Subject: Mobile robot welding cell

Hello,

We rent welding equipment to small steel fabricators, keep it running ourselves and pay for every repair. Our customers cannot find enough welders. We want a mobile welding cell: a cart that carries a six-axis collaborative arm, a MIG/MAG torch, a wire feeder, the gas cylinder and all that feeds them. We would take 150 a year, and can pay 45,000 euros for each, without wire and gas.

The arm must carry 10 kg at its flange, torch included, and reach seams 1.15 m from its shoulder, in front of the cart and on both sides. The flange is to be ISO 9409-1-50-4-M6. Some workpieces are too big to come to the cart. Then the arm has to weld while it stands on the steel itself, up to 1 m from the cart, with no holes or welds left there. Two people carry it over, so the part that they lift may weigh 60 kg at most.

Our customers weld with 1.2 mm steel wire at up to 450 A for a whole shift. They have three-phase 380 V, 25 kVA. Spools are 300 mm, to EN ISO 544. The cylinders hold 50 litres, are 219 mm across and about 1.6 m tall, and weigh 60 kg.

One person pushes the cell over level concrete, at times with 400 N, and through gates 1.2 m wide. Loaded, it should stay under 400 kg. Expect grinding dust, fumes and spatter.

The people who use it are welders, not programmers. They will teach the arm by hand and stand beside it, so it must satisfy ISO 10218. When electronics in the arm fail, our fitter should be able to change them at the customer's without taking the arm apart. Dented covers should be replaceable too.

Please tell us what you would build.

Regards,
Fleet manager

---

**What decides the design**

Three loads matter: 10 kg on a stretched arm, 60 kg of cylinder on a narrow cart, and the arm's pull on a workpiece that may not be drilled.

**Cart and cylinder**

1. *The cylinder hangs on the left side.* Behind the cart it would block the rear door and the place of the person who pushes. On the side, the cell is 1,007 mm wide from the shelf's rim to the cable hanger on the right door, and passes a 1.2 m gate.

2. *Heavy units balance it.* The cylinder's axis lies 225 mm outside the castors' line, so it tips with 60 × 9.81 × 0.225 = 132 N m. The 55 kg power source stands 362 mm inside that line and gives back 195 N m. The controller also keeps elbow and tool within 500 mm of the base on the cylinder's side. Outriggers would restore that reach, but need setting at every stop.

3. *Four 125 mm castors of 250 kg carry it.* On uneven ground two opposite ones can carry nearly the whole cart, about 200 kg each at the permitted 400. The rear pair swivels and has brakes. The push rail is 32 × 6 mm stainless bar with its width along the push: 400 N in the middle of its 372 mm top gives 400 × 372 / 4 / 1,024 = 36 MPa.

**An arm with three joint sizes**

4. *The links are 608 and 566 mm long.* With 126 mm at the wrist they put the tool's axis 1,300 mm from the shoulder.

5. *Each joint has a hollow strain wave reducer, a frameless 48 V motor and a spring-applied brake.* Leads run through the middle, safe from spatter. Torques in N m, with the arm level and the links' weights estimated:

| Joint | Need | Reducer, mean / peak | Motor × ratio × 0.75 | Brake × ratio |
|---|---|---|---|---|
| Shoulder (the base, which lifts nothing, has the same joint) | 265, of which payload 128 | 280 / 430 | 297 | 480 |
| Elbow | 115, of which payload 68 | 140 / 200 | 144 | 240 |
| Wrists | 20, load centred on the flange | 24 / 54 | 31 | 60 |

   Two sizes would be simpler. But a large reducer, motor and brake at the elbow weigh 2.2 kg more, which adds 13 N m at the shoulder, where the worst pose leaves only 11 of its rating, and the bigger housing comes on top.

6. *Arm tubes are 6061, 110 × 5 and 80 × 4 mm, bonded to turned fittings and, at one end of the forearm, to the cast elbow.* At the shoulder's 430 N m peak the upper tube sees 430,000 / 41,400 = 10 MPa, and its 30 mm bond about 1.8 MPa. Cast links would need two more long patterns.

7. *Electronics sit under snap-on caps.* A fitter pulls the cap, takes off the cable plate, the encoder's reader and ring and, at base and shoulder, a heat bridge, and reaches the drive board while the joint stays together. Base, shoulder and elbow share one board, the wrists another, and the tool head has a third behind its flange, so a van carries three spares.

**Standing on the workpiece**

8. *Three switchable magnets of 270 kg hold the base.* One such magnet, 88 mm long, tips at 2,649 N × 0.044 m = 117 N m, while the stretched arm with its 3 kg of tools needs about 176. Three on a 152 mm radius hold 2,649 × 0.228 = 604 N m. The controller allows 250 N m there, and 250 mm/s at the tool.

9. *On the cart a bolt backs up each magnet.* Pins place the base on a 15 mm dock plate, and a switch tells the controller where the arm stands.

**Wire, current and gas**

10. *The feeder stands open on the deck.* Its near face is 287 mm from the base's axis, about 10 mm outside the circle that the shoulder sweeps. That can crush a hand or a forearm, so the feeder must move back 110 mm to leave 120, and hose and leads be laid anew, as the hose's drop would then meet the gas cylinder. The push rail, then only 25 mm behind it, must be bent back to make room for hands. Inside the cabinet it would be cleaner, but spool changes would mean opening a door and the wire would turn more corners.

11. *Four rolls grip the wire*, two of them driven: 320 rpm × 24/44 × π × 39.2 mm = 21 m/min.

12. *Current runs in 120 mm² leads*, at 450 / 120 = 3.8 A/mm². The torch and its plug are bought for 500 A, with water cooling. The roll block is live, so it stands on insulating spacers.

13. *The hose package has spare length beside the cart and a bow round the elbow.* Two strapped holders keep it off the joints. With the arm at rest the spare length hangs to 128 mm above the floor; whether it stays off it in every pose is to be tried.

**Teaching and stopping**

14. *A grip with a three-position enabling pad hangs under a force sensor.* The emergency stop drops the welding contactor at once, ramps the arm down and cuts its drive power after 1 s. Brakes close at standstill.

**Making 150 a year**

The price rules out large press tools and die-casting dies.

- Frame: 30 × 30 × 2 mm tube, sawn and welded with a 4 mm floor, 3 mm deck and 2 mm shells into one body.
- Side panels, hood and doors: 2 mm DC01, laser-cut and folded with a 4 mm outer radius. They are coated separately and held by bolts or by nuts on the hinges, so a dented one can be changed.
- Joint housings, foot and elbow: A356, sand cast, then machined at the seats.
- Carriers, shafts, output flanges and fittings: turned.
- Caps: PC-ABS, moulded, 900 a year in three sizes. Domes and snap hooks justify the moulds; they ask for draft and a 2.5 mm wall.
- Feed gears and rolls: 16MnCr5, turned and hardened; the gears are hobbed.
- Bought: reducers, motors, brakes, encoders, bearings, magnets, torch, power source, cooler, controller, switchgear, castors, filter mats, latches and hinges.

**Cables**

- Mains: 25,000 / (1.73 × 380) = 38 A, in 10 mm² cores; a 50 A breaker guards the power source.
- Arm: 48 V and bus enter by one plug in the foot and run from board to board.
- Welding lead, gas and coolant come up through a grommet in the deck. The work lead lies coiled on the cooler.

**Order of assembly**

1. Weld and coat the body; bolt on panels and hood.
2. Fit shelf, castors, dock plate, eyes and push rail.
3. Bolt down the feeder, then the magnetic base with the foot.
4. Stick the filter mats into the doors. Hang the left door; put in cooler, power source, controller and switchgear; hang the other doors, and snap the brush into the rear opening.
5. Build each joint on the bench as a cartridge in its housing. Join joints and links from the base outward, feeding leads through; fit bands and caps.
6. Mount tool, torch, cylinder, spool and hose. Test the stops and weld a sample.

**Check against the brief**

- Payload 10 kg: with the wrist turned outward, the flange's centre lies 1,343 mm from the shoulder, 43 mm more than the table counts, which adds 4 N m at shoulder and elbow. The elbow's 119 of 140 N m is met by calculation. The shoulder's 269 of 280 leaves only 4 % on estimated weights, so it isn't shown until the links are weighed. The wrists hold it at their rated torque only while its centre lies within about 35 mm of the flange's centre. Torch, sensor and grip use 3 kg of it and hang lower, so with them the full 10 kg is **missed** at the wrists, and the load must be derated until the wrists get stronger reducers and motors. Their weight and the lower load's longer lever must fit into the 280 − 269 = 11 N m that the shoulder has left, or it must be strengthened too.
- Reach 1.15 m: met in front and on the right, with 1.30 m to the tool's axis. **Missed on the cylinder's side**, where it is 500 mm from the base. This is the price of a narrow cart without outriggers. A fold-out outrigger with a switch must open that side to the arm when seams lie there; its length has to be worked out. The least righting moment, estimated at 390 N m, is to be tested.
- Flange: met, with four M6 on a 50 mm circle, a 31.5 mm recess and a 6 mm pin hole.
- Work on the steel 1 m from the cart: **missed** as long as the magnets' hold isn't watched. The distance itself is met: hose and arm lead are laid out for a base 1.6 m from its dock. Its axis stands 0.38 m behind the cart's front when docked, and a magnet reaches 0.2 m from it, which leaves the near magnet 1.6 − 0.58 = 1.02 m in front of the cart. With 0.4 m less of both it would be only 0.6 m. The hose needs another 0.11 m when the feeder moves back. The 250 N m limit rules out the full 10 kg at full stretch, and thin or painted steel holds less. Lest the arm fall there, each magnet needs a hold sensor that keeps the arm locked below a force to be tested.
- Lifted part under 60 kg: about 50 kg estimated, without hose; to be weighed with the hose and lead that are carried along.
- 450 A all shift: in free air a 120 mm² lead carries about 500 A continuously, in the warm cabinet less, and the torch is bought for 500 A; the leads' heat and the duty of torch, cooler and power source are to be tested.
- 25 kVA: the arc takes 450 × 36.5 V = 16.4 kW. Whether the rest covers losses, power factor, cooler, arm and the 2.3 kVA service socket must be added up from the makers' input figures. At its full 500 A the source alone draws 25 kVA, so its current must be capped; to be tested.
- Spools and cylinder: met. The 50.2 mm hub enters bores from 50.5 mm, a 300 mm spool clears the feeder's base by 10 mm, and the shelf is 250 mm square for the 219 mm cylinder.
- Gate 1.2 m: met, 1,007 mm with doors shut and the arm straight ahead.
- Push of 400 N: the rail's top bar meets it, at 36 MPa against a yield of about 210; the complete rail is to be tested.
- Under 400 kg: 330 kg estimated; to be weighed.
- Dust and spatter: filter fans, seals and covered leads are provided; to be tested. The open feeder needs regular cleaning. Bare vents would let grinding dust onto the electronics, so a 10 mm filter mat sticks behind those of each door, and a brush closes the rear opening round the leads. The mats hold back air too, so the cooling is to be tested with them.
- ISO 10218: to be assessed on the complete cell. Part 1 (2011) asks for an emergency stop on a hand-guiding grip; ours is only on the hood, so the grip must get one.
- Electronics changed on site: the layout allows it; to be tried by a fitter.
- Dented covers: side panels, hood and doors can be changed. Front and rear shells are welded, so a dent there is repaired in place: **missed**. They must be bolted on too, on a frame to be stiffened for it.
- 45,000 euros: not costed; parts and shop hours must be priced before release. Folded sheet, sand castings, shared boards and bought drives serve it.

**Open points**

The model that follows lacks these changes as yet.

- Hold up its release: feeder's gap with its hose and leads, push rail, magnet sensors, wrists with the shoulder's sum, outrigger, emergency stop on the grip, cap on the power source's current.
- Can come later only if the customer agrees, who has yet to be asked: bolted shells.

design.py (build123d, millimetres) builds the pieces and their assembly, and ends with product, the parts list, where each made piece names the folder of its shop programs. Its other words: bodies: what moves as one, the first standing still; joins: how the copies of a body hold; joints: a tree, each at 0 in the pose drawn; stops: copies that meet at the end of a range; couples: gears, screws, belts and cables; followers: pushed along until they touch; rolls: how it runs on the floor; springs: their two ends; cables: drawn only; order: each copy with the way it comes from, and how far; show: about six seconds of the product at work; along: threaded on before the wire is fixed; yearly: how many are made in a year; spec: the ratings, loads, sizes and flows of such a product; drives: what moves each axis; tools: tool points with their payload; tolerances: datums, sizes and fits that matter, by piece. Part 1 of 7:

FILE: design.py
"""Mobile cobot welding cell: a steel cart with a six-axis 10 kg arm on a magnetic base, torch, wire feeder and gas cylinder."""
from functools import cache
from math import acos, asin, atan2, cos, degrees, radians, sin, sqrt, tan

from build123d import *


class Sizes:
    """A group of named sizes."""

    def __init__(self, **sizes):
        self.__dict__.update(sizes)


# ---------------------------------------------------------------- cabinet
HALF_W, HALF_L, BOTTOM, DECK = 328, 542, 182, 850
SKIN, PLATE, FLOOR_T, CORNER, RIM = 2, 3, 4, 50, 14
SHELL_HALF, FOLD = HALF_W - RIM, 2 * SKIN  # FOLD: the outer radius of every fold in the skin
FLOOR_HALF, DECK_END, HOOD_R = 484, HALF_L - CORNER - 4, 50
BROW, SEAM = 690, 586  # heights at which the slope and the hood's seam meet the front
SEAM_TOP = -HALF_L + DECK - SEAM
TUBE, TUBE_WALL, TUBE_R = 30, 2, 3  # frame
# The black body is one weldment. Side panels, hood, shelf and doors are folded, welded and coated on their own, and bolted on from inside
PANEL_BOSS, BOSS_HOLE, PANEL_HOLE, RAIL_BOLTS = (12, RIM - SKIN), 16, 9, (-230, 60, 340)  # the bolts' places along each rail
SHELL_RETURN, SHELL_BOLT_INSET, SHELL_BOLTS = 26, 15, ((280, 540), (340, 770))  # the heights of the bolts in the front and in the rear shell
SEAM_RETURN, SEAM_BOLT_INSET, SEAM_FOLD, SEAM_BOLTS = 28, 17, (-12, 214), (10, 90, 170)  # the flanges between hood and side panel, measured up the slope
RAIL_X = HALF_W - SKIN - TUBE / 2
RAIL_FRONT, POST_Y = -305, -300
LOW_RAIL_Z, TOP_RAIL_Z = BOTTOM + FLOOR_T + TUBE / 2, DECK - PLATE - TUBE / 2
CASTOR_X, FRONT_CASTOR_Y, REAR_CASTOR_Y = 237, -381, 414
WHEEL_D, WHEEL_W, CASTOR_H, TRAIL = 125, 44, 170, 36
CASTOR_PLATE, CASTOR_HOLES = (100, 114), (80, 84)
EYES = [(side * 279, y) for y in (-300, 455) for side in (-1, 1)]
EYE_TURN, EYE_BLOCK_T = 50, 12  # the eyes screw into blocks on the top rails
DOCK, DOCK_Y, DOCK_T, DOCK_BOLTS, DOCK_NUT, DOCK_SWITCH_L = (390, 330), -135, 15, (340, 280), 14, 50
SWITCH_NUT = (12, 17, 4)  # M12 x 1, its flats and its height
CROSS_TUBES = [(DOCK_Y + side * DOCK_BOLTS[1] / 2, DECK - DOCK_T - TUBE / 2) for side in (-1, 1)] + [(410, TOP_RAIL_Z)]
LEFT = Plane((-HALF_W, 0, 0), (0, -1, 0), (-1, 0, 0))
RIGHT = Plane((HALF_W, 0, 0), (0, 1, 0), (1, 0, 0))
FRONT = Plane((0, -HALF_L, 0), (1, 0, 0), (0, -1, 0))
REAR = Plane((0, HALF_L, 0), (-1, 0, 0), (0, 1, 0))
SLOPE = Plane((0, -HALF_L, BROW), (1, 0, 0), (0, -1, 1))
DOOR_GAP, DOOR_CORNER, DOOR_SWING = 2.5, 25, 92.3
DOOR_RETURN, DOOR_TIP, HINGE_NOTCH, STOP_L = 16, 11.5, 16, 140  # each door is a folded pan with open corners, notched for its hinges' arms
# Each opening on its wall: hinge edge, latch edge, sill, lintel, cut corner, the latch's distance from its edge and its height.
LEFT_DOOR = Sizes(name="Left", wall=LEFT, hinge=-218, shut=268, sill=219, lintel=812, cut=96, inset=28, latch=514)
RIGHT_DOOR = Sizes(name="Right", wall=RIGHT, hinge=501, shut=-268, sill=219, lintel=812, cut=96, inset=28, latch=514)
FRONT_DOOR = Sizes(name="Front", wall=FRONT, hinge=-248, shut=248, sill=273, lintel=634, cut=0, inset=42, latch=455)
REAR_DOOR = Sizes(name="Rear", wall=REAR, hinge=278, shut=-278, sill=372, lintel=760, cut=0, inset=42, latch=566)
DOORS = [LEFT_DOOR, RIGHT_DOOR, FRONT_DOOR, REAR_DOOR]
HINGE_INSET, HINGE_PIN, HINGE_STUDS, STUD_HEAD = 76, (26, -8), [(44, -10), (44, 10)], (13, 1)
LATCH_CUT, LATCH_PIVOT, LATCH_DEPTH, TONGUE = (90, 20), 33, DOOR_RETURN + SKIN, 42
STAR_PITCH, STAR_ARM, STAR_SLOT = 25, 15.5, 4  # three-armed vent holes
GRILLE_SLOT, GRILLE_PITCH = (25, 5.5), (30.5, 10.5)
FAN_CUT, FAN_FACE = 92, 116
FANS = [LEFT * Pos(411, 563), LEFT * Pos(-382, 630), LEFT * Pos(-382, 318), RIGHT * Pos(-400, 298)]
ISOLATOR_AT, SOCKET_AT, ISOLATOR_CUT, SOCKET_CUT = (-404, 574), (-404, 453), 44, 40
ISOLATOR_SCREWS, SOCKET_SCREWS, PANEL_SEAT, PANEL_CLINCH = (54, 54), (42, 42), 6, 5.4  # each is held by four screws in clinch nuts
LIGHT_BAR_Z, LIGHT_BAR_CUT = 652, (236, 8)
LEAD_OPENING, LEAD_OPENING_Z = (418, 70), 300
MAINS_AT, MAINS_D, GLAND, GLAND_PLATE = (-55, 480, 290), 25, 40, (120, 140)  # H07RN-F 5G10 in an M40 gland
SCREEN_AT, SCREEN_CUT, START_AT, STOP_AT, BUTTON_HOLE = (0, 106), (186, 104), (185, 165), (185, 72), 22.4
HANGER_AT, HANGER_R, HANGER_FLANGE, HANGER_CUT, HANGER_DEPTH, HANGER_CORNER = (243, 615), 112, 166, 21, 98, 10
HOOK_AT, HOOK_W, HOOK_H, HOOK_DEPTH, HOOK_ROD, HOOK_BEND, HOOK_FOOT = (-52, 713), 228, 68, 96, 8, 18, 60
PUSH_Y, PUSH_BAR, PUSH_H, PUSH_TOP, PUSH_FOOT, PUSH_TOE, PUSH_BEND = 476, (32, 6), 70, 186, 232, 140, 14
PUSH_SCREWS = [side * x for side in (-1, 1) for x in (152, 172)]
GAS_AT, GAS_D, GAS_H = (-462, 368), 219, 1494
SHELF_OUT, SHELF_W, SHELF_CORNER, SHELF_T, SHELF_RIM, RIB, RIB_PITCH = 250, 250, 100, 4, 34, 40, 80
SADDLE_Z, SADDLE, SADDLE_OUT, SADDLE_CHEEK, SADDLE_SCREWS = 793, (252, 66), 46, 104, (232, 26)
STRAP, BUCKLE_ARC, STRAP_TAIL = (28, 2), 30, 30  # the buckle and the doubled end, in degrees round the cylinder
RATING_PLATE, RATING_PLATE_AT, TYPE_PLATE, TYPE_PLATE_AT = (180, 94), (395, 285), (132, 29), (158, 308)
# Units inside: middle on the floor, size, and the pattern of their feet. The power source stands opposite the cylinder, to balance it
WELDER = Sizes(at=(125, 125), size=(320, 640, 550), feet=(260, 440))
COOLER = Sizes(at=(-175, 115), size=(200, 440, 360), feet=(150, 240))
CONTROLLER = Sizes(at=(0, -405), size=(376, 160, 270), feet=(280, 120))
PARTITION_Y, PARTITION_TOP, DIN_Z, DIN_LENGTH, DIN_SCREWS = POST_Y - TUBE / 2, 780, 560, 420, (-200, 200)
SWITCHGEAR = {"Welder breaker": (-160, 54), "Branch breaker": (-102, 54), "Contactor": (-35, 70), "Control breaker": (6.5, 12), "Safety relay": (25, 24), "Socket breaker": (48.5, 18),
              "Control supply": (90, 60), "Neutral terminal": (137, 30), "Earth terminal": (170, 30)}
EARTH_AT = (222, 610)  # on the partition
PARTITION_NUTS = [*((x, DIN_Z) for x in DIN_SCREWS), EARTH_AT]
PARTITION_PORTS, DECK_PORTS, GROMMET_HOLE = [(-230, 700), (230, 700), (262, 400)], [(-228, -48), (-140, 362)], 50


# ---------------------------------------------------------------- arm
BASE_Y, MAGNET_R, MAGNET_H, BASE_T = -162, 152, 64, 5
MAGNET_ANGLES, MAGNET_SCREWS = (90, 210, 330), [(x, y) for x in (-26, 26) for y in (-14, 14)]
HANDLE_PIN_Z = MAGNET_H + 12
LOCK_X, LOCK_L, DOCK_PIN = -33, 80, (8, 20, 8)  # on the cart a bolt through each magnet backs it up, and three pins that stand 8 proud place the base
DOCK_PIN_X, DOCK_SLOT = 28, (11, 8.05)  # each pin lies in a radial slot of its magnet, so that the three fit whatever their spacing
FOOT_Z = DECK + MAGNET_H + BASE_T
FOOT_R, FOOT_FLANGE, FOOT_BOLT_R, FOOT_BAND, FOOT_PLUG_Z, FOOT_PLUG_ANGLE = 103, 14, 88, 22, 30, 135
FOOT_POCKET, FOOT_POCKET_R = (50, 42), 8.5
FOOT_TIES, FOOT_PINS = (92, MAGNET_ANGLES[1:]), (90, (45, 225))  # radius and angles of the screws from below, in line with two magnets, and of the dowels
SHOULDER_H, UPPER_ARM, FOREARM, FLANGE_REACH = 165, 608, 566, 113
UPPER_ARM_ANGLE, FOREARM_ANGLE, WRIST_ANGLE = 32, -64.5, -83.5  # from upright, toward the rear
UPPER_TUBE, FORE_TUBE, LAP, BOND = (110, 5), (80, 4), 30, 0.15  # the tubes are bonded in a jig, with this gap for the epoxy
HOSE_D, HOSE_BEND, HOSE_STRAP = 24, 160, (25, 1)  # at this radius the wire in its liner stays elastic
HOSE_OFF, HOLDER_RING, HOLDER_AT, HOLDER_TILT = 18, (32, 20), (380, 265), (45, -35)  # the hose from the tubes; on upper arm and forearm, the holders from the elbow, and their tilt
HOLDER_SADDLE = (2, 6, 20)  # under its slot, its height, and half its arc
HOSE_BOW, BOW_BEND, HOSE_BIGHT = (477, 412), 195, 140  # the legs of its bow round the elbow, and the height to which its spare length hangs
ELBOW_FACE, ELBOW_COLLAR, ELBOW_COLLAR_R, ELBOW_SOCKET = 69, 80, 50, 25
GAP, RIM_SLANT = 1, 18
BLEND_FULL, BLEND_SUNK = 3.5, 0.25  # how square the large housing's blend is on its barrel, seen along the branch, and how far it runs in
CAP_WALL, DRAFT, GASKET_T, GASKET_FREE, BAND_T, BAND_STRETCH, BOARD_T = 2.5, 1, 1, 1.6, 3, 2, 1.6
CAP_TAPER, CAP_DOME = 12, 400  # the large cap: the angle of its side, and the radius at the top of its dome
GASKET_INSET = 0.8  # it keeps clear of the gate's vestige on the cap's rim
HUB_PRESS, WAVE_WASHER, RING_HUB, CORE_R = 0.04, 1.5, 4, 3
SNAP_GROOVE, MOUTH_DEPTH = (0.8, 3, 6), 7
HOOK_SPREAD, HOOK_DROP, HOOK_BACK = 0.61, 8, 50  # a cap's hooks: how far from its middle they stand, in radii, how far under the rim their ribs start, and the angle of their backs to the pull
RIB_ROOT_R = 0.7
SNAP_RING, SEAL_BOSS, READER_W, CABLE_PLATE_T = (1.5, 2.3, 0.6), 2, 5, 5  # the snap ring: thickness, width and depth of its groove
POSTS, ENCODER_LEADS, MOTOR_LEAD = (60, 180, 300), (120, 240), 90
BRAKE_PILOT, BRAKE_EAR, READER_PILOT, PILOT_PLAY = 2.5, (10, 7, 2.5), 1.5, 0.01  # the brake is centred in the carrier, one reader in the brake and the other on the cable plate
MOTOR_PLUG_R, MOTOR_PLUG_H, PLATE_SCALLOP = 36, 30, (43, 16)  # the large board's motor plug, with the bend of its leads, and its room in the cable plate
MOTOR_PLUG_PITCH, MOTOR_PLUG_PEG = 5.7, (3, 10.87, 3.18)  # Mega-Fit 76829, six ways: its two pegs, and their place from the middle of its contacts
HEAT_AT, HEAT_ARC, HEAT_R, HEAT_T, HEAT_SCREWS, GAP_PAD = 142, 52, (22.5, 49, 58), 5, (52.5, (-15, 15)), (3, 2.7)  # the heat bridge and its pad, as cut and as fitted


def joint_size(**sizes):
    """A joint's sizes. z runs from the housing's output face toward the cap, x along the branch. What is inside is."""
    j = Sizes(**sizes)
    j.branch_r = j.r - 1
    j.groove_r = j.branch_r - 1.5
    j.sunk = 0.3 if j.m > 3 else 0.13  # the radial screws' heads lie this far under the band's seat
    j.mouth_r = j.r - 5
    j.bore, j.bearing_d, j.bearing_w = j.rear_bearing
    j.wall_z = j.seat + j.bearing_w
    j.stack_z = j.wall_z + 4 + j.winding
    j.carrier_d = j.stator + 2 * j.carrier_wall
    j.ear_r = (j.stator + BRAKE_EAR[1]) / 2
    j.reader_r, j.plate_r = j.post_r + 4, j.post_r + 4.5
    j.brake_z = j.stack_z + j.stack + j.winding + 3
    j.reader_z = j.brake_z + j.brake
    j.board_z = j.reader_z + 5 + 8
    j.absolute_z = j.board_z + BOARD_T + 12
    j.plate_z = j.absolute_z + 4
    j.spigot_z = -GAP - j.band
    j.boss_z = j.spigot_z - 4
    j.lip_z = j.spline - j.m - 1.5
    j.seal_z = j.hat - SEAL_BOSS
    j.pin = j.m + 1  # the dowel that clocks each coupling and takes its torque
    j.slot = (j.pin + 0.02, (j.band + j.pin) / 2 + 0.5)
    j.rim = Plane((0, 0, j.h + j.rim_z), (cos(radians(RIM_SLANT)), 0, sin(radians(RIM_SLANT))), (-sin(radians(RIM_SLANT)), 0, cos(radians(RIM_SLANT))))
    return j


LARGE = joint_size(name="Large", size=32, r=76, wall=7, h=80, branch=95, blend=5, band=15, spigot=68, rim_z=61, cap_z=92, cap_slope=0.11, cap_edge=15,
                   gear_d=142, pcd=132, out_d=112, out_pcd=100, teeth_d=81, race_d=116, spline=14, ring=38, hat=42, seat=48, ledge=12, ledge_d=116, m=5, n=12, mount_l=45, out_l=35, radial_l=16,
                   rear_bearing=(40, 52, 7), front_bearing=(35, 47, 7), tube_bearing=(30, 37, 4), shaft_bore=28, tube=(25, 1.5), stator=94, stack=26, winding=5.5, air=66, rotor=51,
                   carrier_wall=10, brake=16, ring_d=48, post_r=31, board=(96, 30), wire=3.4, lead=2.6, lead_hole=9, notch=(22, 54.5), play=0.06,
                   ratio=120, rated=280, peak=430, speed=180, motor_nm=3.3, brake_nm=4)
MEDIUM = joint_size(name="Medium", size=25, r=61, wall=5.5, h=70, branch=83, blend=8, band=12, spigot=54, rim_z=52, cap_z=85, cap_slope=-0.04, cap_edge=7,
                    gear_d=110, pcd=102, out_d=86, out_pcd=77, teeth_d=63, race_d=89, spline=12, ring=32, hat=35, seat=40, ledge=10, ledge_d=94, m=4, n=12, mount_l=40, out_l=30, radial_l=12,
                    rear_bearing=(30, 42, 7), front_bearing=(25, 37, 7), tube_bearing=(30, 37, 4), shaft_bore=20, tube=(18, 1.5), stator=76, stack=20, winding=5, air=53, rotor=40,
                    carrier_wall=7, brake=14, ring_d=40, post_r=31, board=(96, 30), wire=3.4, lead=2, lead_hole=7, notch=(22, 41), play=0.04,
                    ratio=120, rated=140, peak=200, speed=225, motor_nm=1.6, brake_nm=2)
SMALL = joint_size(name="Small", size=17, r=46, wall=4.5, h=60, branch=65, blend=7, band=9, spigot=40, rim_z=37, cap_z=67, cap_slope=-0.08, cap_edge=6,
                   gear_d=80, pcd=74, out_d=60, out_pcd=53, teeth_d=43, race_d=63, spline=8, ring=22, hat=25, seat=29, ledge=8, ledge_d=66, m=3, n=8, mount_l=30, out_l=20, radial_l=10,
                   rear_bearing=(20, 32, 7), front_bearing=(17, 26, 5), tube_bearing=(17, 23, 4), shaft_bore=14, tube=(13, 0.5), stator=50, stack=14, winding=4, air=35, rotor=26,
                   carrier_wall=7, brake=11, ring_d=28, post_r=20, board=(70, 16), wire=2.6, lead=1.4, lead_hole=6, notch=(18, 28.5), play=0.03,
                   ratio=100, rated=24, peak=54, speed=225, motor_nm=0.42, brake_nm=0.6)
HEAD_H, LIGHT_T, FLANGE_T, HEAD_SCREW_R, WINDOW_W = 29, 5, 8.5, 37, 22
HEAD_BORE, HEAD_PILOT, LIGHT_GAP, LIGHT_BORE, TOOL_POST, FLANGE_SOCKET = 66, (86, 1.5), 0.5, 60.6, 12, 16
TOOL_FACE_D, TOOL_PCD, TOOL_RECESS = 63, 50, 31.5  # ISO 9409-1-50-4-M6
HEAD_BUTTONS, HEAD_SOCKET, HEAD_BUTTON_Z, TOOL_BOARD = (15, 305), 195, -19, (60, 17)


# ---------------------------------------------------------------- tool: z = 0 on the tool flange, x toward the torch
ADAPTER_D, ADAPTER_H, ADAPTER_FLAT, ADAPTER_FLAT_H, SENSOR_H, GRIP = 70, 40, 30, 21, 59, (46, 56, 84)
SENSOR_SCREWS, GRIP_SCREWS = (14, (0, 90, 180, 270)), (21, (60, 240))  # radius and angles
SENSOR_BORE, SMALL_PLUG_R, SMALL_PLUG = 12, 9, (4.2, 10, 4)  # two small plugs go into the sensor's tool face, inside the grip: thickness, length, depth
LINK_PLUG, PAD_PLUG = Sizes(angle=45, width=8.8), Sizes(angle=135, width=6.3)
BRACKET_W, BRACKET_Z, BRACKET_X, BRACKET_SCREW_Y, BRACKET_TOP = 30, -32, 101, 8, -20
ADAPTER_BORE, TOOL_PIN, BRACKET_PINS, SADDLE_PINS, SADDLE_PIN_L = 18, 4, (10.5, -23.5), 9.5, 35  # dowels place the bracket, the saddle and the torch
TORCH_X, CLAMP_Z, CLAMP_H, CLAMP_W, CLAMP_BORE, CLAMP_SCREW_Y = 147, -105, 28, 66, 44, 27.5
TORCH_TOP, NECK_Z, NECK_D, NECK_LENGTH, NECK_BEND, NECK_R, NOZZLE_L = 34, -163, 22, 258, 22, 60, 86


# ---------------------------------------------------------------- wire feeder: it stands outside the circle that the shoulder joint sweeps
FEEDER_NOSE, FEEDER_TAIL, FEEDER_Y, FEEDER_SILL, FEEDER_BASE = -227, 218, (125, 325), 853, 870
FEEDER_KNEE, FEEDER_TOP, FEEDER_CREST, FEEDER_T, CHEEK_T, FEEDER_BEND = 1014, 1118, (-92, -28), 4, 6, 40
FEEDER_FEET = [(x, y) for x in (-205, 60) for y in (155, 295)]
CREST_R, SIDE_WINDOW, SIDE_WINDOW_TOP = (16, 12), (-200, -58), ((997, 28), (1106, 24))  # the window's left and right edges, and the height and radius of the corner on each
PANE_T, PANE_GAP, PANE_MAGNET, PANE_TAB = 2, 0.5, (8, 8), (28, 16, 3)  # three magnets, by diameter and distance from the edge, hold the pane on tabs behind the cheek
PANE_HOLDS = [(SIDE_WINDOW[0], 935, 1), (SIDE_WINDOW[1], 895, -1), (SIDE_WINDOW[1], 1045, -1)]
SPOOL_AT, SPOOL_D, SPOOL_W, SPOOL_BORE, SPOOL_Y, AXLE = (155, 1030), 300, 100, 52, 255, (22, 6)
DRIVE = Plane((-112, 221, 963.5), (1, 0, 0), (0, -1, 0))  # the roll block's wall; the wire runs along x
WIRE_Z, ROLL_D, ROLL_X, ROLL_Y, PRESS_Y, ROLL_TEETH, PINION_TEETH = 18, 40, 24, 19.6, 20.6, 44, 24
PINION_Y = -ROLL_Y - sqrt(((ROLL_TEETH + PINION_TEETH) / 2) ** 2 - ROLL_X ** 2)
BLOCK_HALF, BLOCK_WALL, BLOCK_BACK, BLOCK_DEPTH, BLOCK_FEET, BLOCK_FOOT = 72, 12, 12, 26, (-38, 38), (54, -76)  # the foot's half width and its top
BLOCK_LEFT, BLOCK_BELLY, BLOCK_TOP, RIM_TOP, HORN = -76, (-61, 20), 34, 10, (34, 60)  # the belly's height and radius; the horn's inner face and its top
BOWL_LOW, BOWL_R, POCKET_R = -71.5, 24, 8.5
OUTLET_X, OUTLET_LOW, OUTLET_DEPTH, OUTLET_D, OUTLET_SLIT, OUTLET_SCREW = -92, -14, 36, 14, 3, (-84, 30.5)  # the slit boss that clamps the outlet
GEAR_COVER_TOP, GEAR_COVER_GAP, COVER_POST, COVER_POSTS = -30, 1, 20, [(-20, -62), (20, -62)]  # the cover fills the bowl below the feed rolls
TEETH_Z, BACKLASH, ROLL_BORE, PINION_BORE = (1.5, 9.5), 0.08, 12, 10
WIRE_GROOVE = (40, 1.4, 0.55)  # angle, depth and floor: 1.2 wire lies on the flanks and stands 0.2 proud
ROLL_W, GEAR_HUB, ROLL_SCREW_R, CENTRE_GUIDE = 12, 18, 14.5, (14, 24, 5)
BRIDGE_PIVOT, BRIDGE_BOSS, BRIDGE_HEEL, BRIDGE_AXLE = (-80, 22), 8, ((-5, 9.6), 4), 16  # the heel's place from the pivot, and its radius
BRIDGE_Y, BRIDGE_H, BRIDGE_ENDS, BRIDGE_STEP, BRIDGE_SWING = 53, 10, (-64, HORN[0] - 1), (-26, -11), 110  # from the step on, the bar reaches back to the horn
LOCK_PIN, LOCK_Z, LOCK_DEEP, LOCK_PULL, PLUNGER_THREAD, BRIDGE_HANDLE = 4, -6, 4, 5.5, (8, 16), (10, 43)
SHIM, END_PLAY, FEED_AXLE, LEVER_AXLE, LEVER_T = 1.5, 0.3, 25, 12, 10
LEVER_Z = SHIM + LEVER_T / 2
LUG_AT, LUG_T, LUG_PALM, LUG_SLEEVE, CURRENT_WASHER = (-38, 7), 4.5, (34, 28, -3), (20, 26), 2  # the lug for 120 mm2 lies on the block's left wall
WELDING_LEAD = 20  # H01N2-D 120 mm2, to the feeder and to the work clamp
GUIDE_TIP, OUTLET_RING, PLUG_THREAD, PLUG_END = 38, (20, 5), (12, 12), 32  # both guides end this far from the middle
TAILS, TAIL_Z, TAIL_L, WAY_R, WAY_D = (-35, 0, 35), 11, 12, 7, 2.5  # on the torch's plug, for gas, coolant out and coolant back: angles from below
PIVOT_X, SPRING_X, SPRING_L, LEVER_HALF, LEVER_HEEL, LEVER_LIFT = 58, 12, 16, 9, 2, 105
SPRING_WIRE, SPRING_COILS, SPRING_FREE = (1.6, 8), 5, 18.2  # each roll presses the wire with 150 N, and up to 260 as the screw goes in
PIN_D, PIN_HEAD, PIN_RISE, CLIP = 4, (8, 2), 2, (3.2, 7, 0.6)  # each spring stays on its pin, which a DIN 6799 clip keeps in the lever
MOTOR_SCREWS, MOTOR_Y = [(-38, -57), (38, -57), (0, 25)], -12
KNOBS, KNOB_Y, PLUGS, PLUG_Z, CHEEK_TOP = (55, 108), 280, (171, 271), 898, 1096
DESK_WINDOW, WINDOW_SILL, WINDOW_R, DESK_LIP = (128, 109), 934, 15, (104, 28)

# Standard fasteners: pitch, clearance hole, cap head, hexagon, nut height
PITCH = {3: 0.5, 4: 0.7, 5: 0.8, 6: 1, 8: 1.25, 10: 1.5, 12: 1.75}
CLEAR = {3: 3.4, 4: 4.5, 5: 5.5, 6: 6.6, 8: 9, 10: 11}
HEAD = {3: 5.5, 4: 7, 5: 8.5, 6: 10, 8: 13}
HEXAGON = {5: (8, 4.7), 6: (10, 5.2), 8: (13, 6.8), 10: (16, 8.4)}
SUNK = 0.3  # countersunk heads lie this far under their face
UP, DOWN = (Align.CENTER, Align.CENTER, Align.MIN), (Align.CENTER, Align.CENTER, Align.MAX)
FLIP = Rot(180, 0, 0)


# ================================================================ sketches
def outline(*corners, on=Plane.XY):
    """A face through (u, v) corners; a third number rounds that corner."""
    with BuildSketch(on) as sketch:
        Polygon(*[c[:2] for c in corners], align=None)
        for u, v, radius in (c for c in corners if len(c) > 2 and c[2]):
            fillet(sketch.vertices().sort_by_distance((u, v, 0))[0], radius)
    return sketch.sketch


def section(*corners):
    """The half section of a round piece through (r, z) corners; a third number chamfers that corner."""
    points = []
    for before, at, after in zip(corners[-1:] + corners[:-1], corners, corners[1:] + corners[:1]):
        here = Vector(*at[:2])
        points += [here + (Vector(*to[:2]) - here).normalized() * at[2] for to in (before, after)] if len(at) > 2 else [here]
    return outline(*[(p.X, p.Y) for p in points], on=Plane.XZ)


def ring(inner, outer, z0, z1):
    """The half section of a plain ring, by its diameters."""
    return section((inner / 2, z0), (outer / 2, z0), (outer / 2, z1), (inner / 2, z1))


def strip(corners, thickness, on=Plane.XY):
    """The section of a bent sheet whose middle line runs through (u, v, radius) corners."""
    points = [Vector(*c[:2]) for c in corners]
    ways = [(b - a).normalized() for a, b in zip(points, points[1:])]
    sides = []
    for side in (thickness / 2, -thickness / 2):
        edge = []
        for k, (point, corner) in enumerate(zip(points, corners)):
            a, b = ways[max(k - 1, 0)], ways[min(k, len(ways) - 1)]
            at = point + Vector(-a.Y - b.Y, a.X + b.X) * (side / (1 + a.dot(b)))
            edge.append((at.X, at.Y, corner[2] - side * (1 if a.cross(b).Z > 0 else -1) if len(corner) > 2 else 0))
        sides.append(edge)
    return outline(*sides[0], *sides[1][::-1], on=on)


def around(radius, angles, z=0):
    return [Pos(radius * cos(radians(a)), radius * sin(radians(a)), z) for a in angles]


def spaced(count, start=0):
    return [start + 360 * k / count for k in range(count)]


def radial(radius, angles, z):
    """Places on a cylinder, with their z pointing out of it."""
    return [Rot(0, 0, a) * Pos(radius, 0, z) * Rot(0, 90, 0) for a in angles]


def corners_of(size, at=(0, 0)):
    return [(at[0] + i * size[0] / 2, at[1] + k * size[1] / 2) for i in (-1, 1) for k in (-1, 1)]


def leaning(angle):
    return Vector(0, sin(radians(angle)), cos(radians(angle)))


# ================================================================ standard parts
@cache
def cap_screw(d, length, low_head=0):
    top = low_head or d
    with BuildPart() as screw:
        revolve(section((0, -length), (d / 2, -length, 0.6 * PITCH[d]), (d / 2, 0), (HEAD[d] / 2, 0), (HEAD[d] / 2, top, 0.08 * d), (0, top)))
        with BuildSketch(Plane.XY.offset(top)):
            RegularPolygon(0.4 * d, 6, major_radius=False)
        extrude(amount=-0.55 * top, mode=Mode.SUBTRACT)
    return screw.part


@cache
def countersunk_screw(d, length):
    with BuildPart() as screw:
        revolve(section((0, -length), (d / 2, -length, 0.6 * PITCH[d]), (d / 2, -0.62 * d), (1.12 * d, 0), (0, 0)))
        with BuildSketch():
            RegularPolygon(0.31 * d, 6, major_radius=False)
        extrude(amount=-0.44 * d, mode=Mode.SUBTRACT)
    return screw.part


@cache
def button_screw(d, length):
    head = {3: 5.7, 4: 7.6, 5: 9.5, 6: 10.5, 8: 14}[d] / 2
    with BuildPart() as screw:
        revolve(section((0, -length), (d / 2, -length, 0.6 * PITCH[d]), (d / 2, 0), (head, 0), (head, 0.08 * d), (0.8 * head, 0.36 * d), (0.42 * d, 0.55 * d), (0, 0.55 * d)))
        with BuildSketch(Plane.XY.offset(0.55 * d)):
            RegularPolygon(0.31 * d, 6, major_radius=False)
        extrude(amount=-0.33 * d, mode=Mode.SUBTRACT)
    return screw.part


@cache
def hexagon_bolt(d, length):
    with BuildPart() as bolt:
        with BuildSketch():
            RegularPolygon(HEXAGON[d][0] / 2, 6, major_radius=False)
        extrude(amount=0.65 * d)
        revolve(section((0, -length), (d / 2, -length, 0.6), (d / 2, 0), (0, 0)))
    return bolt.part


@cache
def nut(d, flats=0, height=0):
    with BuildPart() as part:
        with BuildSketch():
            RegularPolygon((flats or HEXAGON[d][0]) / 2, 6, major_radius=False)
            Circle(d / 2, mode=Mode.SUBTRACT)
        extrude(amount=height or HEXAGON[d][1])
    return part.part


@cache
def clinch_nut(d, shank, outside, height):
    with BuildPart() as part:
        revolve(section((d / 2, -0.9), (shank / 2, -0.9), (shank / 2, 0), (outside / 2, 0), (outside / 2, height), (d / 2, height)))
    return part.part


@cache
def sleeve(inner, outer, z0, z1):
    with BuildPart() as part:
        revolve(ring(inner, outer, z0, z1))
    return part.part


@cache
def pin(d, length):
    with BuildPart() as part:
        revolve(section((0, 0), (d / 2, 0, 0.3), (d / 2, length, 0.3), (0, length)))
    return part.part


@cache
def standoff(length):
    with BuildPart() as part:
        with BuildSketch():
            RegularPolygon(2.75, 6, major_radius=False)
        extrude(amount=length)
        Cylinder(1.5, 6, align=DOWN)
        with Locations((0, 0, length)):
            Hole(1.5, 6)
    return part.part


@cache
def shoulder_screw(length):
    """ISO 7379, shoulder 8 on M6."""
    with BuildPart() as part:
        revolve(section((0, -11), (3, -11, 0.5), (3, 0), (4, 0), (4, length), (6.5, length), (6.5, length + 5.5, 0.8), (0, length + 5.5)))
        with BuildSketch(Plane.XY.offset(length + 5.5)):
            RegularPolygon(2, 6, major_radius=False)
        extrude(amount=-3, mode=Mode.SUBTRACT)
    return part.part


@cache
def set_screw(d, length):
    with BuildPart() as part:
        revolve(section((0, 0), (d / 2, 0, 0.3), (d / 2, -length, 0.6 * PITCH[d]), (0, -length)))
    return part.part


def ball_track(size, gap):
    """Where a ball bearing's rings part; the balls go with the outer one."""
    bore, outside, width = size
    r = (bore + 0.32 * (outside - bore)) / 2 + gap
    return [(r, 0), (r, width / 2 - 0.6), (r - 0.6, width / 2), (r, width / 2 + 0.6), (r, width)]


@cache
def bearing_inner(size):
    with BuildPart() as part:
        revolve(section(*ball_track(size, 0), (size[0] / 2, size[2]), (size[0] / 2, 0)))
    return part.part


@cache
def bearing_outer(size):
    with BuildPart() as part:
        revolve(section(*ball_track(size, 0.05), (size[1] / 2, size[2]), (size[1] / 2, 0)))
    return part.part


# ================================================================ the joints, in three sizes
def radial_angles(j):
    return spaced(j.n, 180 / j.n)


def socket_room(j):
    """What is machined from a face that takes an output flange: the bore with its lead-in. z = 0 on that face."""
    return section((0, -j.band), (j.spigot, -j.band), (j.spigot, -0.5), (j.spigot + 0.5, 0), (j.spigot + 0.5, 8), (0, 8))


@cache
def pin_slot(j):
    """Runs through a socket's wall from its face, for the dowel in the spigot. The band covers it."""
    width, depth = j.slot
    with BuildPart() as part:
        with Locations(((j.spigot + j.groove_r) / 2, 0, -depth)):
            Box(j.groove_r - j.spigot + 3, width, depth + 1, align=UP)
    return part.part


def pin_place(j):
    """The outer end of that dowel, from the socket's face."""
    return radial(j.groove_r - 0.5, [0], -j.band / 2)[0]


def branch_face(j):
    return Plane((j.branch, 0, j.h), (0, 0, 1), (1, 0, 0))


def flowing_branch(j, barrel, branch, end):
    """A branch that flows into its barrel: tight in the two crotches, where the band's seat is near, and broad on the flanks."""
    r, start, inner, sections = barrel - BLEND_SUNK, j.branch - j.band - 0.5, branch / 2, []
    for angle in spaced(48)[:25]:
        s, c = sin(radians(angle)), cos(radians(angle))
        out = (abs(s / (r - 0.1)) ** BLEND_FULL + abs(c / (barrel + j.blend - 1)) ** BLEND_FULL) ** (-1 / BLEND_FULL)
        x = sqrt(r * r - (out * s) ** 2)
        with BuildSketch(Plane((0, 0, j.h), (1, 0, 0), (0, -c, s))) as sketch:
            with BuildLine():
                Bezier((start, branch), (x + (out - branch) * out * s * s / x, branch), (x, out))
                Polyline((x, out), (0, inner), (end, inner), (end, branch), (start, branch))
            make_face()
        sections.append(sketch.sketch)
    with BuildPart() as part:
        loft(sections)
        mirror(about=Plane.XZ)
        with BuildSketch(Plane((0, 0, j.h), (0, 0, -1), (1, 0, 0))):
            Circle(inner + 2)
        extrude(amount=end)
    return part.part


@cache
def housing_skin(j):
    """Barrel and branch with their blend, both over length."""
    with BuildPart() as skin:
        with Locations((0, 0, -20)):
            Cylinder(j.r, 2 * j.h + 70, rotation=(0, 0, 180), align=UP)
        if j is LARGE:
            add(flowing_branch(j, j.r, j.branch_r, j.branch + 20))
        else:
            with BuildSketch(Plane((0, 0, j.h), (0, 0, -1), (1, 0, 0))):
                Circle(j.branch_r)
            extrude(amount=j.branch + 20)
            fillet(skin.edges().filter_by(GeomType.BSPLINE), j.blend)
    return skin.part


@cache
def housing_core(j, prints=30):
    """The room that the sand core leaves, with its three prints."""
    top = j.seat + j.ledge
    with BuildPart() as branch:
        with BuildSketch(Plane((0, 0, j.h), (0, 0, -1), (1, 0, 0))):
            Circle(j.spigot - 3)
        bore = extrude(amount=j.branch + prints)
        Cylinder(j.r - 0.3, 3 * j.h, rotation=(0, 0, 180), align=UP, mode=Mode.SUBTRACT)
        fillet(branch.edges().filter_by(GeomType.BSPLINE), CORE_R)
        add(split(bore, Plane.XY.offset(top + 1), mode=Mode.PRIVATE))
        if j is LARGE:  # the wall follows the blend
            add(split(flowing_branch(j, j.r - j.wall, j.spigot - 3 - BLEND_SUNK, j.branch - j.band), Plane.XY.offset(top + 5), mode=Mode.PRIVATE))
    with BuildPart() as core:
        revolve(outline((0, -prints), (j.gear_d / 2 - 2, -prints), (j.gear_d / 2 - 2, j.seat - 2, CORE_R), (j.ledge_d / 2 - 2, j.seat - 2), (j.ledge_d / 2 - 2, top),
                        (j.r - j.wall, top, CORE_R), (j.r - j.wall, 3 * j.h), (0, 3 * j.h), on=Plane.XZ))
        # the wall thickens toward the rim on a slope
        revolve(j.rim * section((0, -4), (j.mouth_r - 7, -4), (j.mouth_r + 73, -124), (j.mouth_r + 73, -5 * j.h), (0, -5 * j.h)), Axis(j.rim.origin, j.rim.z_dir), mode=Mode.INTERSECT)
        with BuildSketch(j.rim.offset(-11)):
            Circle(j.mouth_r - 3)
        extrude(amount=11 + prints)
        add(branch.part)
    return core.part


@cache
def housing(j):
    with BuildPart() as part:
        add(housing_skin(j))
        split(bisect_by=Plane.XY)
        split(bisect_by=j.rim, keep=Keep.BOTTOM)
        split(bisect_by=branch_face(j), keep=Keep.BOTTOM)
        add(housing_core(j), mode=Mode.SUBTRACT)
        # the reducer's bore and the ledge that it is screwed to
        revolve(section((0, -1), (j.gear_d / 2 + 0.5, -1), (j.gear_d / 2 + 0.5, 0), (j.gear_d / 2, 0.5), (j.gear_d / 2, j.seat), (j.ledge_d / 2, j.seat),
                        (j.ledge_d / 2, j.seat + j.ledge + 0.5), (0, j.seat + j.ledge + 0.5)), mode=Mode.SUBTRACT)
        with Locations(*around(j.pcd / 2, spaced(j.n, 180 / j.n), j.seat)):
            Cylinder(j.m / 2, j.ledge + 4, align=UP, mode=Mode.SUBTRACT)
        with Locations(*around(j.notch[1], [MOTOR_LEAD], j.seat)):  # the motor's leads pass here as the cartridge goes in
            Cylinder(j.notch[0] / 2, j.ledge + 0.5, align=UP, mode=Mode.SUBTRACT)
        # the branch: bore, seat of the band, radial screws
        revolve(branch_face(j) * socket_room(j), Axis((0, 0, j.h), (1, 0, 0)), mode=Mode.SUBTRACT)
        revolve(branch_face(j) * ring(2 * j.groove_r, 2 * j.r + 16, -j.band, 1), Axis((0, 0, j.h), (1, 0, 0)), mode=Mode.SUBTRACT)
        with Locations(*[branch_face(j) * at for at in radial(j.groove_r, radial_angles(j), -j.band / 2)]):
            CounterSinkHole(CLEAR[j.m] / 2, 1.12 * j.m + j.sunk, 8, 90)
        add(branch_face(j) * pin_slot(j), mode=Mode.SUBTRACT)
        # the mouth, with the groove that the cap snaps into
        r, (deep, upper, lower) = j.mouth_r, SNAP_GROOVE
        revolve(j.rim * section((0, 1), (r, 1), (r, -upper), (r + deep, -upper), (r + deep, -lower), (r, -lower), (r, -MOUTH_DEPTH), (0, -MOUTH_DEPTH)), Axis(j.rim.origin, j.rim.z_dir), mode=Mode.SUBTRACT)
    return part.part


def low_crown(j, inset):
    """A barrel with draft under a shallow, leaning dome."""
    dome, low = 12 * j.r, j.h + j.rim_z - (j.r + 4) * tan(radians(RIM_SLANT))
    with BuildPart() as part:
        with Locations(Pos(0, 0, low) * Rot(0, 0, 45)):
            Cone(j.r - inset, j.r - inset - 2 * j.r * tan(radians(DRAFT)), 2 * j.r, align=UP)
        with Locations(Pos(dome * j.cap_slope, 0, j.h + j.cap_z - dome * sqrt(1 - j.cap_slope ** 2)) * Rot(0, 60, 0)):
            Sphere(dome - inset, mode=Mode.INTERSECT)
        fillet(part.faces().filter_by(GeomType.SPHERE)[0].edges(), j.cap_edge - inset)
    return part.part


def full_crown(j, inset):
    """A cone that tapers from the slanted rim, rounded into a full, leaning dome."""
    taper, slant, reach = radians(CAP_TAPER), radians(RIM_SLANT), 1.5 * j.r
    lean = slant - asin(sin(slant) * cos(taper))  # so that the cone meets the rim all round
    low, high = (j.rim.from_local_coords((side * j.r / cos(slant), 0, GASKET_T)) + Vector(GASKET_T * tan(slant), 0, 0) for side in (-1, 1))
    flank = ((high.X - low.X) * cos(taper + lean) + (high.Z - low.Z) * sin(taper + lean)) / sin(2 * taper)
    tip, deep = low + Vector(sin(taper - lean), 0, cos(taper - lean)) * flank, flank * cos(taper) + 10
    with BuildPart() as dome:
        with BuildSketch(Plane.XZ):
            with BuildLine():
                rise = Bezier((0, 0), (reach / 2, 0), (reach, -reach ** 2 / (2 * (CAP_DOME - inset))))
                Polyline(rise @ 1, (reach, -reach), (0, -reach), (0, 0))
            make_face()
        revolve()
    with BuildPart() as part:
        with Locations(Pos(tip) * Rot(0, -degrees(lean), 0) * Pos(0, 0, -deep) * Rot(0, 0, 45)):
            Cone(deep * tan(taper) - inset / cos(taper), (deep - 2 * j.r) * tan(taper) - inset / cos(taper), 2 * j.r, align=UP)
        add(Pos(0, 0, j.h + j.cap_z) * Rot(0, -degrees(asin(j.cap_slope)), 0) * Pos(0, 0, -inset) * Rot(0, 0, 45) * dome.part, mode=Mode.INTERSECT)
        fillet([edge for edge in part.faces().filter_by(GeomType.REVOLUTION)[0].edges() if edge.length > 2 * j.r], j.cap_edge - inset)
    return part.part


@cache
def crown(j, inset):
    """The cap's body, or the room in it."""
    with BuildPart() as part:
        add((full_crown if j is LARGE else low_crown)(j, inset))
        split(bisect_by=j.rim.offset(GASKET_T))
    return part.part


def cap_skin(j):
    with BuildPart() as part:
        with Locations((0, 0, j.h)):  # bead at the rim
            Cylinder(j.r + 0.6, j.h + j.r, rotation=(0, 0, 180), align=UP)
        split(bisect_by=j.rim.offset(GASKET_T))
        split(bisect_by=j.rim.offset(GASKET_T + 1.5), keep=Keep.BOTTOM)
        add(crown(j, 0))
    return part.part


def hook_root(j):
    """Where the cap's four ribs stand, spread round the rim so that it stays round and presses its gasket evenly: x, and y of their inner edge."""
    x = HOOK_SPREAD * j.r
    return x, sqrt(j.mouth_r ** 2 - ((x + 2.5) / cos(radians(RIM_SLANT))) ** 2) - 2.2


def hook_depth(j):
    """How far under the middle of the slanted rim the ribs start."""
    return hook_root(j)[0] * tan(radians(RIM_SLANT)) + HOOK_DROP


@cache
def cap_hooks(j):
    """Four ribs that run on under the rim and catch in the housing's groove. Their backs bear on its edge, and slope, so that the cap pulls off."""
    reach, (x, y), low, high = j.mouth_r - 0.2, hook_root(j), j.h + j.rim_z - hook_depth(j), j.h + j.cap_z + 4
    lean, edge, fall = (high - low) * tan(radians(0.7 * DRAFT)), -SNAP_GROOVE[1], 1 / tan(radians(HOOK_BACK))
    with BuildPart() as room:
        revolve(j.rim * section((0, -5.8), (reach - 0.3, -5.8), (reach + 0.7, -3.9), (reach + 0.7, edge - 0.5 * fall), (reach, edge + 0.2 * fall), (reach, GASKET_T), (0, GASKET_T)), Axis(j.rim.origin, j.rim.z_dir))
        add(crown(j, 1))
    with BuildPart() as ribs:
        for side in (-1, 1):
            extrude(outline((side * x - 0.7, low), (side * x + 0.7, low), (side * x + 0.7 + lean, high), (side * x - 0.7 - lean, high), on=Plane.XZ), j.r, both=True)
        extrude(outline((-y, low), (y, low), (y - lean, high), (lean - y, high), on=Plane.YZ), j.r, both=True, mode=Mode.SUBTRACT)
        add(room.part, mode=Mode.INTERSECT)
    return ribs.part


@cache
def cap_room(j):
    """The hollow of the cap, rounded at the roots of its ribs."""
    with BuildPart() as part:
        add(crown(j, CAP_WALL))
        add(cap_hooks(j), mode=Mode.SUBTRACT)
        fillet([edge for edge in part.edges(Select.NEW) if j.rim.to_local_coords(edge @ 0.5).Z > GASKET_T + 0.1], RIB_ROOT_R)
    return part.part


@cache
def cap(j):
    with BuildPart() as part:
        add(cap_skin(j))
        add(cap_room(j), mode=Mode.SUBTRACT)
        add(cap_hooks(j))
    return part.part


@cache
def gasket(j):
    """Soft closed-cell foam, 15 kPa at 25 %, as cut; the cap squeezes it by a third."""
    with BuildPart() as part:
        with BuildSketch():
            Ellipse(j.r / cos(radians(RIM_SLANT)) - GASKET_INSET, j.r - GASKET_INSET)
            Circle(j.mouth_r + 0.8, mode=Mode.SUBTRACT)
        extrude(amount=GASKET_FREE)
    return part.part


def band(j, width=0):
    """As cut; it is stretched onto its seat and covers the radial screws."""
    bore = 2 * j.groove_r - BAND_STRETCH
    return sleeve(bore, bore + 2 * BAND_T, -(width or j.band), 0)


@cache
def carrier(j):
    """Holds the stator and the brake's pilot in one bore, the grease seal, and the rear bearing between a shoulder and a snap ring."""
    end, bore, seat = j.brake_z, j.stator / 2 + 0.025, j.bearing_d / 2
    with BuildPart() as part:
        revolve(section((seat, j.seal_z, 0.5), (seat + 3, j.seal_z, 0.3), (seat + 3, j.hat), (j.gear_d / 2 - j.play, j.hat, 0.5), (j.gear_d / 2 - j.play, j.seat, 0.5), (j.carrier_d / 2, j.seat),
                        (j.carrier_d / 2, end, 0.5), (bore, end, 0.5), (bore, j.stack_z), (bore - 1.5, j.stack_z), (bore - 1.5, j.wall_z + 3), (seat - 2, j.wall_z + 3), (seat - 2, j.wall_z), (seat, j.wall_z)))
        revolve(ring(j.bearing_d - 1, j.bearing_d + 2 * SNAP_RING[2], j.seat - SNAP_RING[0] - 0.1, j.seat), mode=Mode.SUBTRACT)
        with Locations(*around(j.pcd / 2, spaced(j.n, 180 / j.n), j.seat)):
            Hole(CLEAR[j.m] / 2, j.seat - j.hat)
        with Locations(*around(j.ear_r, POSTS, end)):
            Hole(1.5, 8)
        if j is LARGE:
            with Locations(*[Rot(0, 0, HEAT_AT) * at for at in around(*HEAT_SCREWS, end)]):
                Hole(2, 10)
        with Locations(*radial(j.carrier_d / 2, [MOTOR_LEAD], end - 6)):
            Hole(j.lead_hole / 2, j.carrier_wall + 3)
    return part.part

@cache
def snap_ring(j):
    thick, wide, deep = SNAP_RING
    outside = j.bearing_d + 2 * deep
    with BuildPart() as part:
        revolve(ring(outside - 2 * wide, outside, j.seat - thick, j.seat), revolution_arc=340)
    return part.part


@cache
def rotor_shaft(j):
    front, end, seat, hollow = -2 - j.front_bearing[2], j.reader_z + 5, j.bore / 2, j.shaft_bore / 2
    with BuildPart() as part:
        revolve(section((hollow, front), (j.front_bearing[0] / 2, front, 0.4), (j.front_bearing[0] / 2, -2), (seat, -2, 0.3), (seat, j.wall_z), (seat + 1.5, j.wall_z), (seat + 1.5, j.stack_z - 2),
                        (j.rotor / 2 + 1.5, j.stack_z - 2), (j.rotor / 2 + 1.5, j.stack_z), (j.rotor / 2 - 0.02, j.stack_z), (j.rotor / 2 - 0.02, j.brake_z + 1, 0.5),
                        (seat, j.brake_z + 1), (seat, end, 0.5), (hollow, end)))
    return part.part


@cache
def output_flange(j):
    """Carries the next link, the cable tube and the front bearing, whose outer ring slides and is sprung."""
    tube, way, seat, lip = j.tube[0] / 2 + 0.015, j.tube[0] / 2 - j.tube[1], j.front_bearing[1] / 2 + 0.01, j.gear_d / 2 - 3
    floor, spigot = -2 - j.front_bearing[2] - WAVE_WASHER, j.spigot - j.play
    with BuildPart() as part:
        revolve(section((way, j.boss_z, 0.4), (seat + 2, j.boss_z, 0.5), (seat + 2, j.spigot_z), (spigot, j.spigot_z, 0.5), (spigot, -GAP), *([(lip, -GAP)] if lip < spigot else []),
                        (min(lip, spigot), j.lip_z, 0.5), (j.out_d / 2 + 0.02, j.lip_z, 0.5), (j.out_d / 2 + 0.02, -2), (seat, -2, 0.4), (seat, floor), (tube, floor, 0.4),
                        (tube, j.boss_z + 1), (way, j.boss_z + 1)))
        with Locations(*[at * FLIP for at in around(j.out_pcd / 2, spaced(j.n), j.spigot_z)]):
            CounterBoreHole(CLEAR[j.m] / 2, HEAD[j.m] / 2 + 0.5, j.m + 0.5, j.band)
        with Locations(*radial(j.spigot, radial_angles(j), -GAP - j.band / 2)):
            Hole(j.m / 2, j.radial_l - 1.5)
        with Locations(Pos(0, 0, -GAP) * pin_place(j)):
            Hole(j.pin / 2, j.radial_l + 0.6)
    return part.part


@cache
def cable_tube(j):
    """Stands on a shoulder in the output flange; its far end runs in the cable plate's bearing. Its bore passes the supply plug."""
    outer, inner, low, top = j.tube[0] / 2, j.tube[0] / 2 - j.tube[1], j.boss_z + 1, j.plate_z + j.tube_bearing[2]
    with BuildPart() as part:
        revolve(section((inner, low, 0.15), (outer, low, 0.15), (outer, top, 0.15), (inner, top, 0.15)))
    return part.part


@cache
def cable_plate(j):
    """Holds the absolute encoder's reader down and its ring's bearing in line with it; the leads are tied to it."""
    seat, floor, r = j.tube_bearing[1] / 2 + 0.01, j.tube_bearing[2] + 0.1, j.plate_r
    with BuildPart() as part:
        revolve(section((seat, 0, 0.3), (r, 0, 0.3), (r, CABLE_PLATE_T, 0.3), (seat - 1.5, CABLE_PLATE_T, 0.3), (seat - 1.5, floor), (seat, floor)))
        with Locations(*around(j.post_r, POSTS, CABLE_PLATE_T)):
            CounterSinkHole(CLEAR[3] / 2, 1.12 * 3 + SUNK, CABLE_PLATE_T, 90)
        with Locations(*around(j.post_r, spaced(3), CABLE_PLATE_T)):
            Hole(2, CABLE_PLATE_T)
        if j is LARGE:
            with Locations(*around(PLATE_SCALLOP[0], [MOTOR_LEAD], CABLE_PLATE_T)):
                Hole(PLATE_SCALLOP[1], CABLE_PLATE_T)
    return part.part


HEAT_TOP = LARGE.board_z + BOARD_T + GAP_PAD[1] + HEAT_T
HEAT_H = HEAT_TOP - LARGE.brake_z


def make_heat_bridge():
    """Origin on its outer face. It presses a gap pad on the power stage and stands, on paste, on the carrier, which is screwed to the housing."""
    inner, wall, outer = HEAT_R
    with BuildPart() as part:
        revolve(Rot(0, 0, -HEAT_ARC / 2) * section((inner, 0), (outer, 0), (outer, HEAT_H), (wall, HEAT_H), (wall, HEAT_T), (inner, HEAT_T)), Axis.Z, HEAT_ARC)
        with Locations(*around(*HEAT_SCREWS, HEAT_H)):
            Hole(CLEAR[4] / 2, HEAT_H)
    return part.part


def make_gap_pad():
    with BuildPart() as part:
        revolve(Rot(0, 0, -HEAT_ARC / 2) * ring(2 * HEAT_R[0], LARGE.board[0] - 1, HEAT_T, HEAT_T + GAP_PAD[0]), Axis.Z, HEAT_ARC)
    return part.part


@cache
def drive_board(j):
    with BuildPart() as part:
        with BuildSketch():
            Circle(j.board[0] / 2)
            Circle(j.board[1] / 2, mode=Mode.SUBTRACT)
            with Locations(*around(j.post_r, POSTS)):
                Circle(1.6, mode=Mode.SUBTRACT)
            if j is LARGE:
                peg, aside, out = MOTOR_PLUG_PEG
                with Locations(*[Rot(0, 0, MOTOR_LEAD) * Pos(MOTOR_PLUG_R + out, side * aside) for side in (-1, 1)]):
                    Circle(peg / 2, mode=Mode.SUBTRACT)
        extrude(amount=BOARD_T)
    return part.part


@cache
def flexspline(j):
    cup = j.teeth_d / 2
    with BuildPart() as part:
        revolve(section((cup - 1, -1), (cup, -1), (cup, j.hat - 1.5), (j.pcd / 2 - j.m, j.hat - 1.5), (j.pcd / 2 - j.m, j.ring), (j.gear_d / 2 - 0.02, j.ring), (j.gear_d / 2 - 0.02, j.hat),
                        (j.pcd / 2 - j.m, j.hat), (j.pcd / 2 - j.m, j.hat - 0.6), (cup - 1, j.hat - 0.6)))
        with Locations(*around(j.pcd / 2, spaced(j.n, 180 / j.n), j.hat)):
            Hole(CLEAR[j.m] / 2, j.hat - j.ring)
    return part.part


def race(j, side):
    """The V track between the rings of the crossed roller bearing, rollers included."""
    r, middle, depth = j.race_d / 2 + side * 0.04, (j.spline + j.ring) / 2, 0.5 * j.m
    return [(r, j.spline), (r, middle - depth), (r + depth, middle), (r, middle + depth), (r, j.ring)]


@cache
def roller_outer_ring(j):
    with BuildPart() as part:
        revolve(section(*race(j, 1), (j.gear_d / 2 - 0.02, j.ring), (j.gear_d / 2 - 0.02, j.spline)))
        with Locations(*around(j.pcd / 2, spaced(j.n, 180 / j.n), j.ring)):
            Hole(CLEAR[j.m] / 2, j.ring - j.spline)
    return part.part


@cache
def roller_inner_ring(j):
    with BuildPart() as part:
        revolve(section(*race(j, -1), (j.teeth_d / 2 + 1.5, j.ring), (j.teeth_d / 2 + 1.5, j.spline)))
        with Locations(*around(j.out_pcd / 2, spaced(j.n), j.spline)):
            Cylinder(j.m / 2, 0.8 * (j.ring - j.spline), align=UP, mode=Mode.SUBTRACT)
    return part.part


@cache
def circular_spline(j):
    with BuildPart() as part:
        revolve(section((j.teeth_d / 2 + 0.1, -2), (j.out_d / 2, -2, 0.4), (j.out_d / 2, j.spline), (j.teeth_d / 2 + 0.1, j.spline)))
        with Locations(*around(j.out_pcd / 2, spaced(j.n), j.spline)):
            Hole(CLEAR[j.m] / 2, j.spline + 2)
    return part.part


@cache
def wave_generator(j):
    bore, hub, cam = (j.bore - HUB_PRESS) / 2, j.bore / 2 + 1.5, j.teeth_d / 2 - 1.1
    with BuildPart() as part:
        revolve(section((bore, 0), (cam, 0), (cam, j.spline - 1), (hub + 1, j.spline - 1), (hub + 1, j.hat - 3), (hub, j.hat - 2), (hub, j.seat), (bore, j.seat)))
    return part.part


@cache
def stator(j):
    z0, z1, r, air = j.stack_z, j.stack_z + j.stack, j.stator / 2, j.air / 2
    with BuildPart() as part:
        revolve(section((air, z0), (air + 0.8, z0), (air + 0.8, z0 - j.winding, 1), (r - 2.5, z0 - j.winding, 1), (r - 2.5, z0), (r, z0), (r, z1), (r - 2.5, z1),
                        (r - 2.5, z1 + j.winding, 1), (air + 0.8, z1 + j.winding, 1), (air + 0.8, z1), (air, z1)))
    return part.part


def rotor(j):
    return sleeve(j.rotor, j.air - 1.2, j.stack_z, j.stack_z + j.stack)


@cache
def brake(j):
    """Its pilot enters the stator's bore in the carrier, and its recess centres the motor encoder's reader."""
    r, hub, disc, low, top = j.stator / 2, j.bore / 2 + 3.2, j.stator / 2 - 4, j.brake_z - BRAKE_PILOT, j.reader_z + READER_PILOT
    wide, out, thick = BRAKE_EAR
    with BuildPart() as part:
        revolve(section((j.rotor / 2 + 1, j.brake_z), (r - 2, j.brake_z), (r - 2, low), (r, low, 0.4), (r, top, 0.3), (j.reader_r + PILOT_PLAY, top, 0.3), (j.reader_r + PILOT_PLAY, j.reader_z),
                        (hub, j.reader_z), (hub, j.brake_z + 4.2), (disc, j.brake_z + 4.2), (disc, j.brake_z + 2), (j.rotor / 2 + 1, j.brake_z + 2)))
        with Locations(*[Rot(0, 0, angle) * Pos(j.ear_r - 1, 0, j.brake_z) for angle in POSTS]):
            Box(out + 2, wide, thick, align=UP)
        Cylinder(r + out, top, align=UP, mode=Mode.INTERSECT)
        with Locations(*around(j.ear_r, POSTS, j.brake_z + thick)):
            Hole(CLEAR[3] / 2, thick)
        with Locations(*around(j.post_r, POSTS, j.reader_z)):
            Hole(1.5, 6)
    return part.part


@cache
def brake_disc(j):
    bore, hub, disc = (j.bore - HUB_PRESS) / 2, j.bore / 2 + 2.8, j.stator / 2 - 4.5
    with BuildPart() as part:
        revolve(section((bore, j.brake_z + 1), (hub, j.brake_z + 1), (hub, j.brake_z + 2.1), (disc, j.brake_z + 2.1), (disc, j.brake_z + 4.1), (hub, j.brake_z + 4.1), (hub, j.reader_z + 0.5), (bore, j.reader_z + 0.5)))
    return part.part
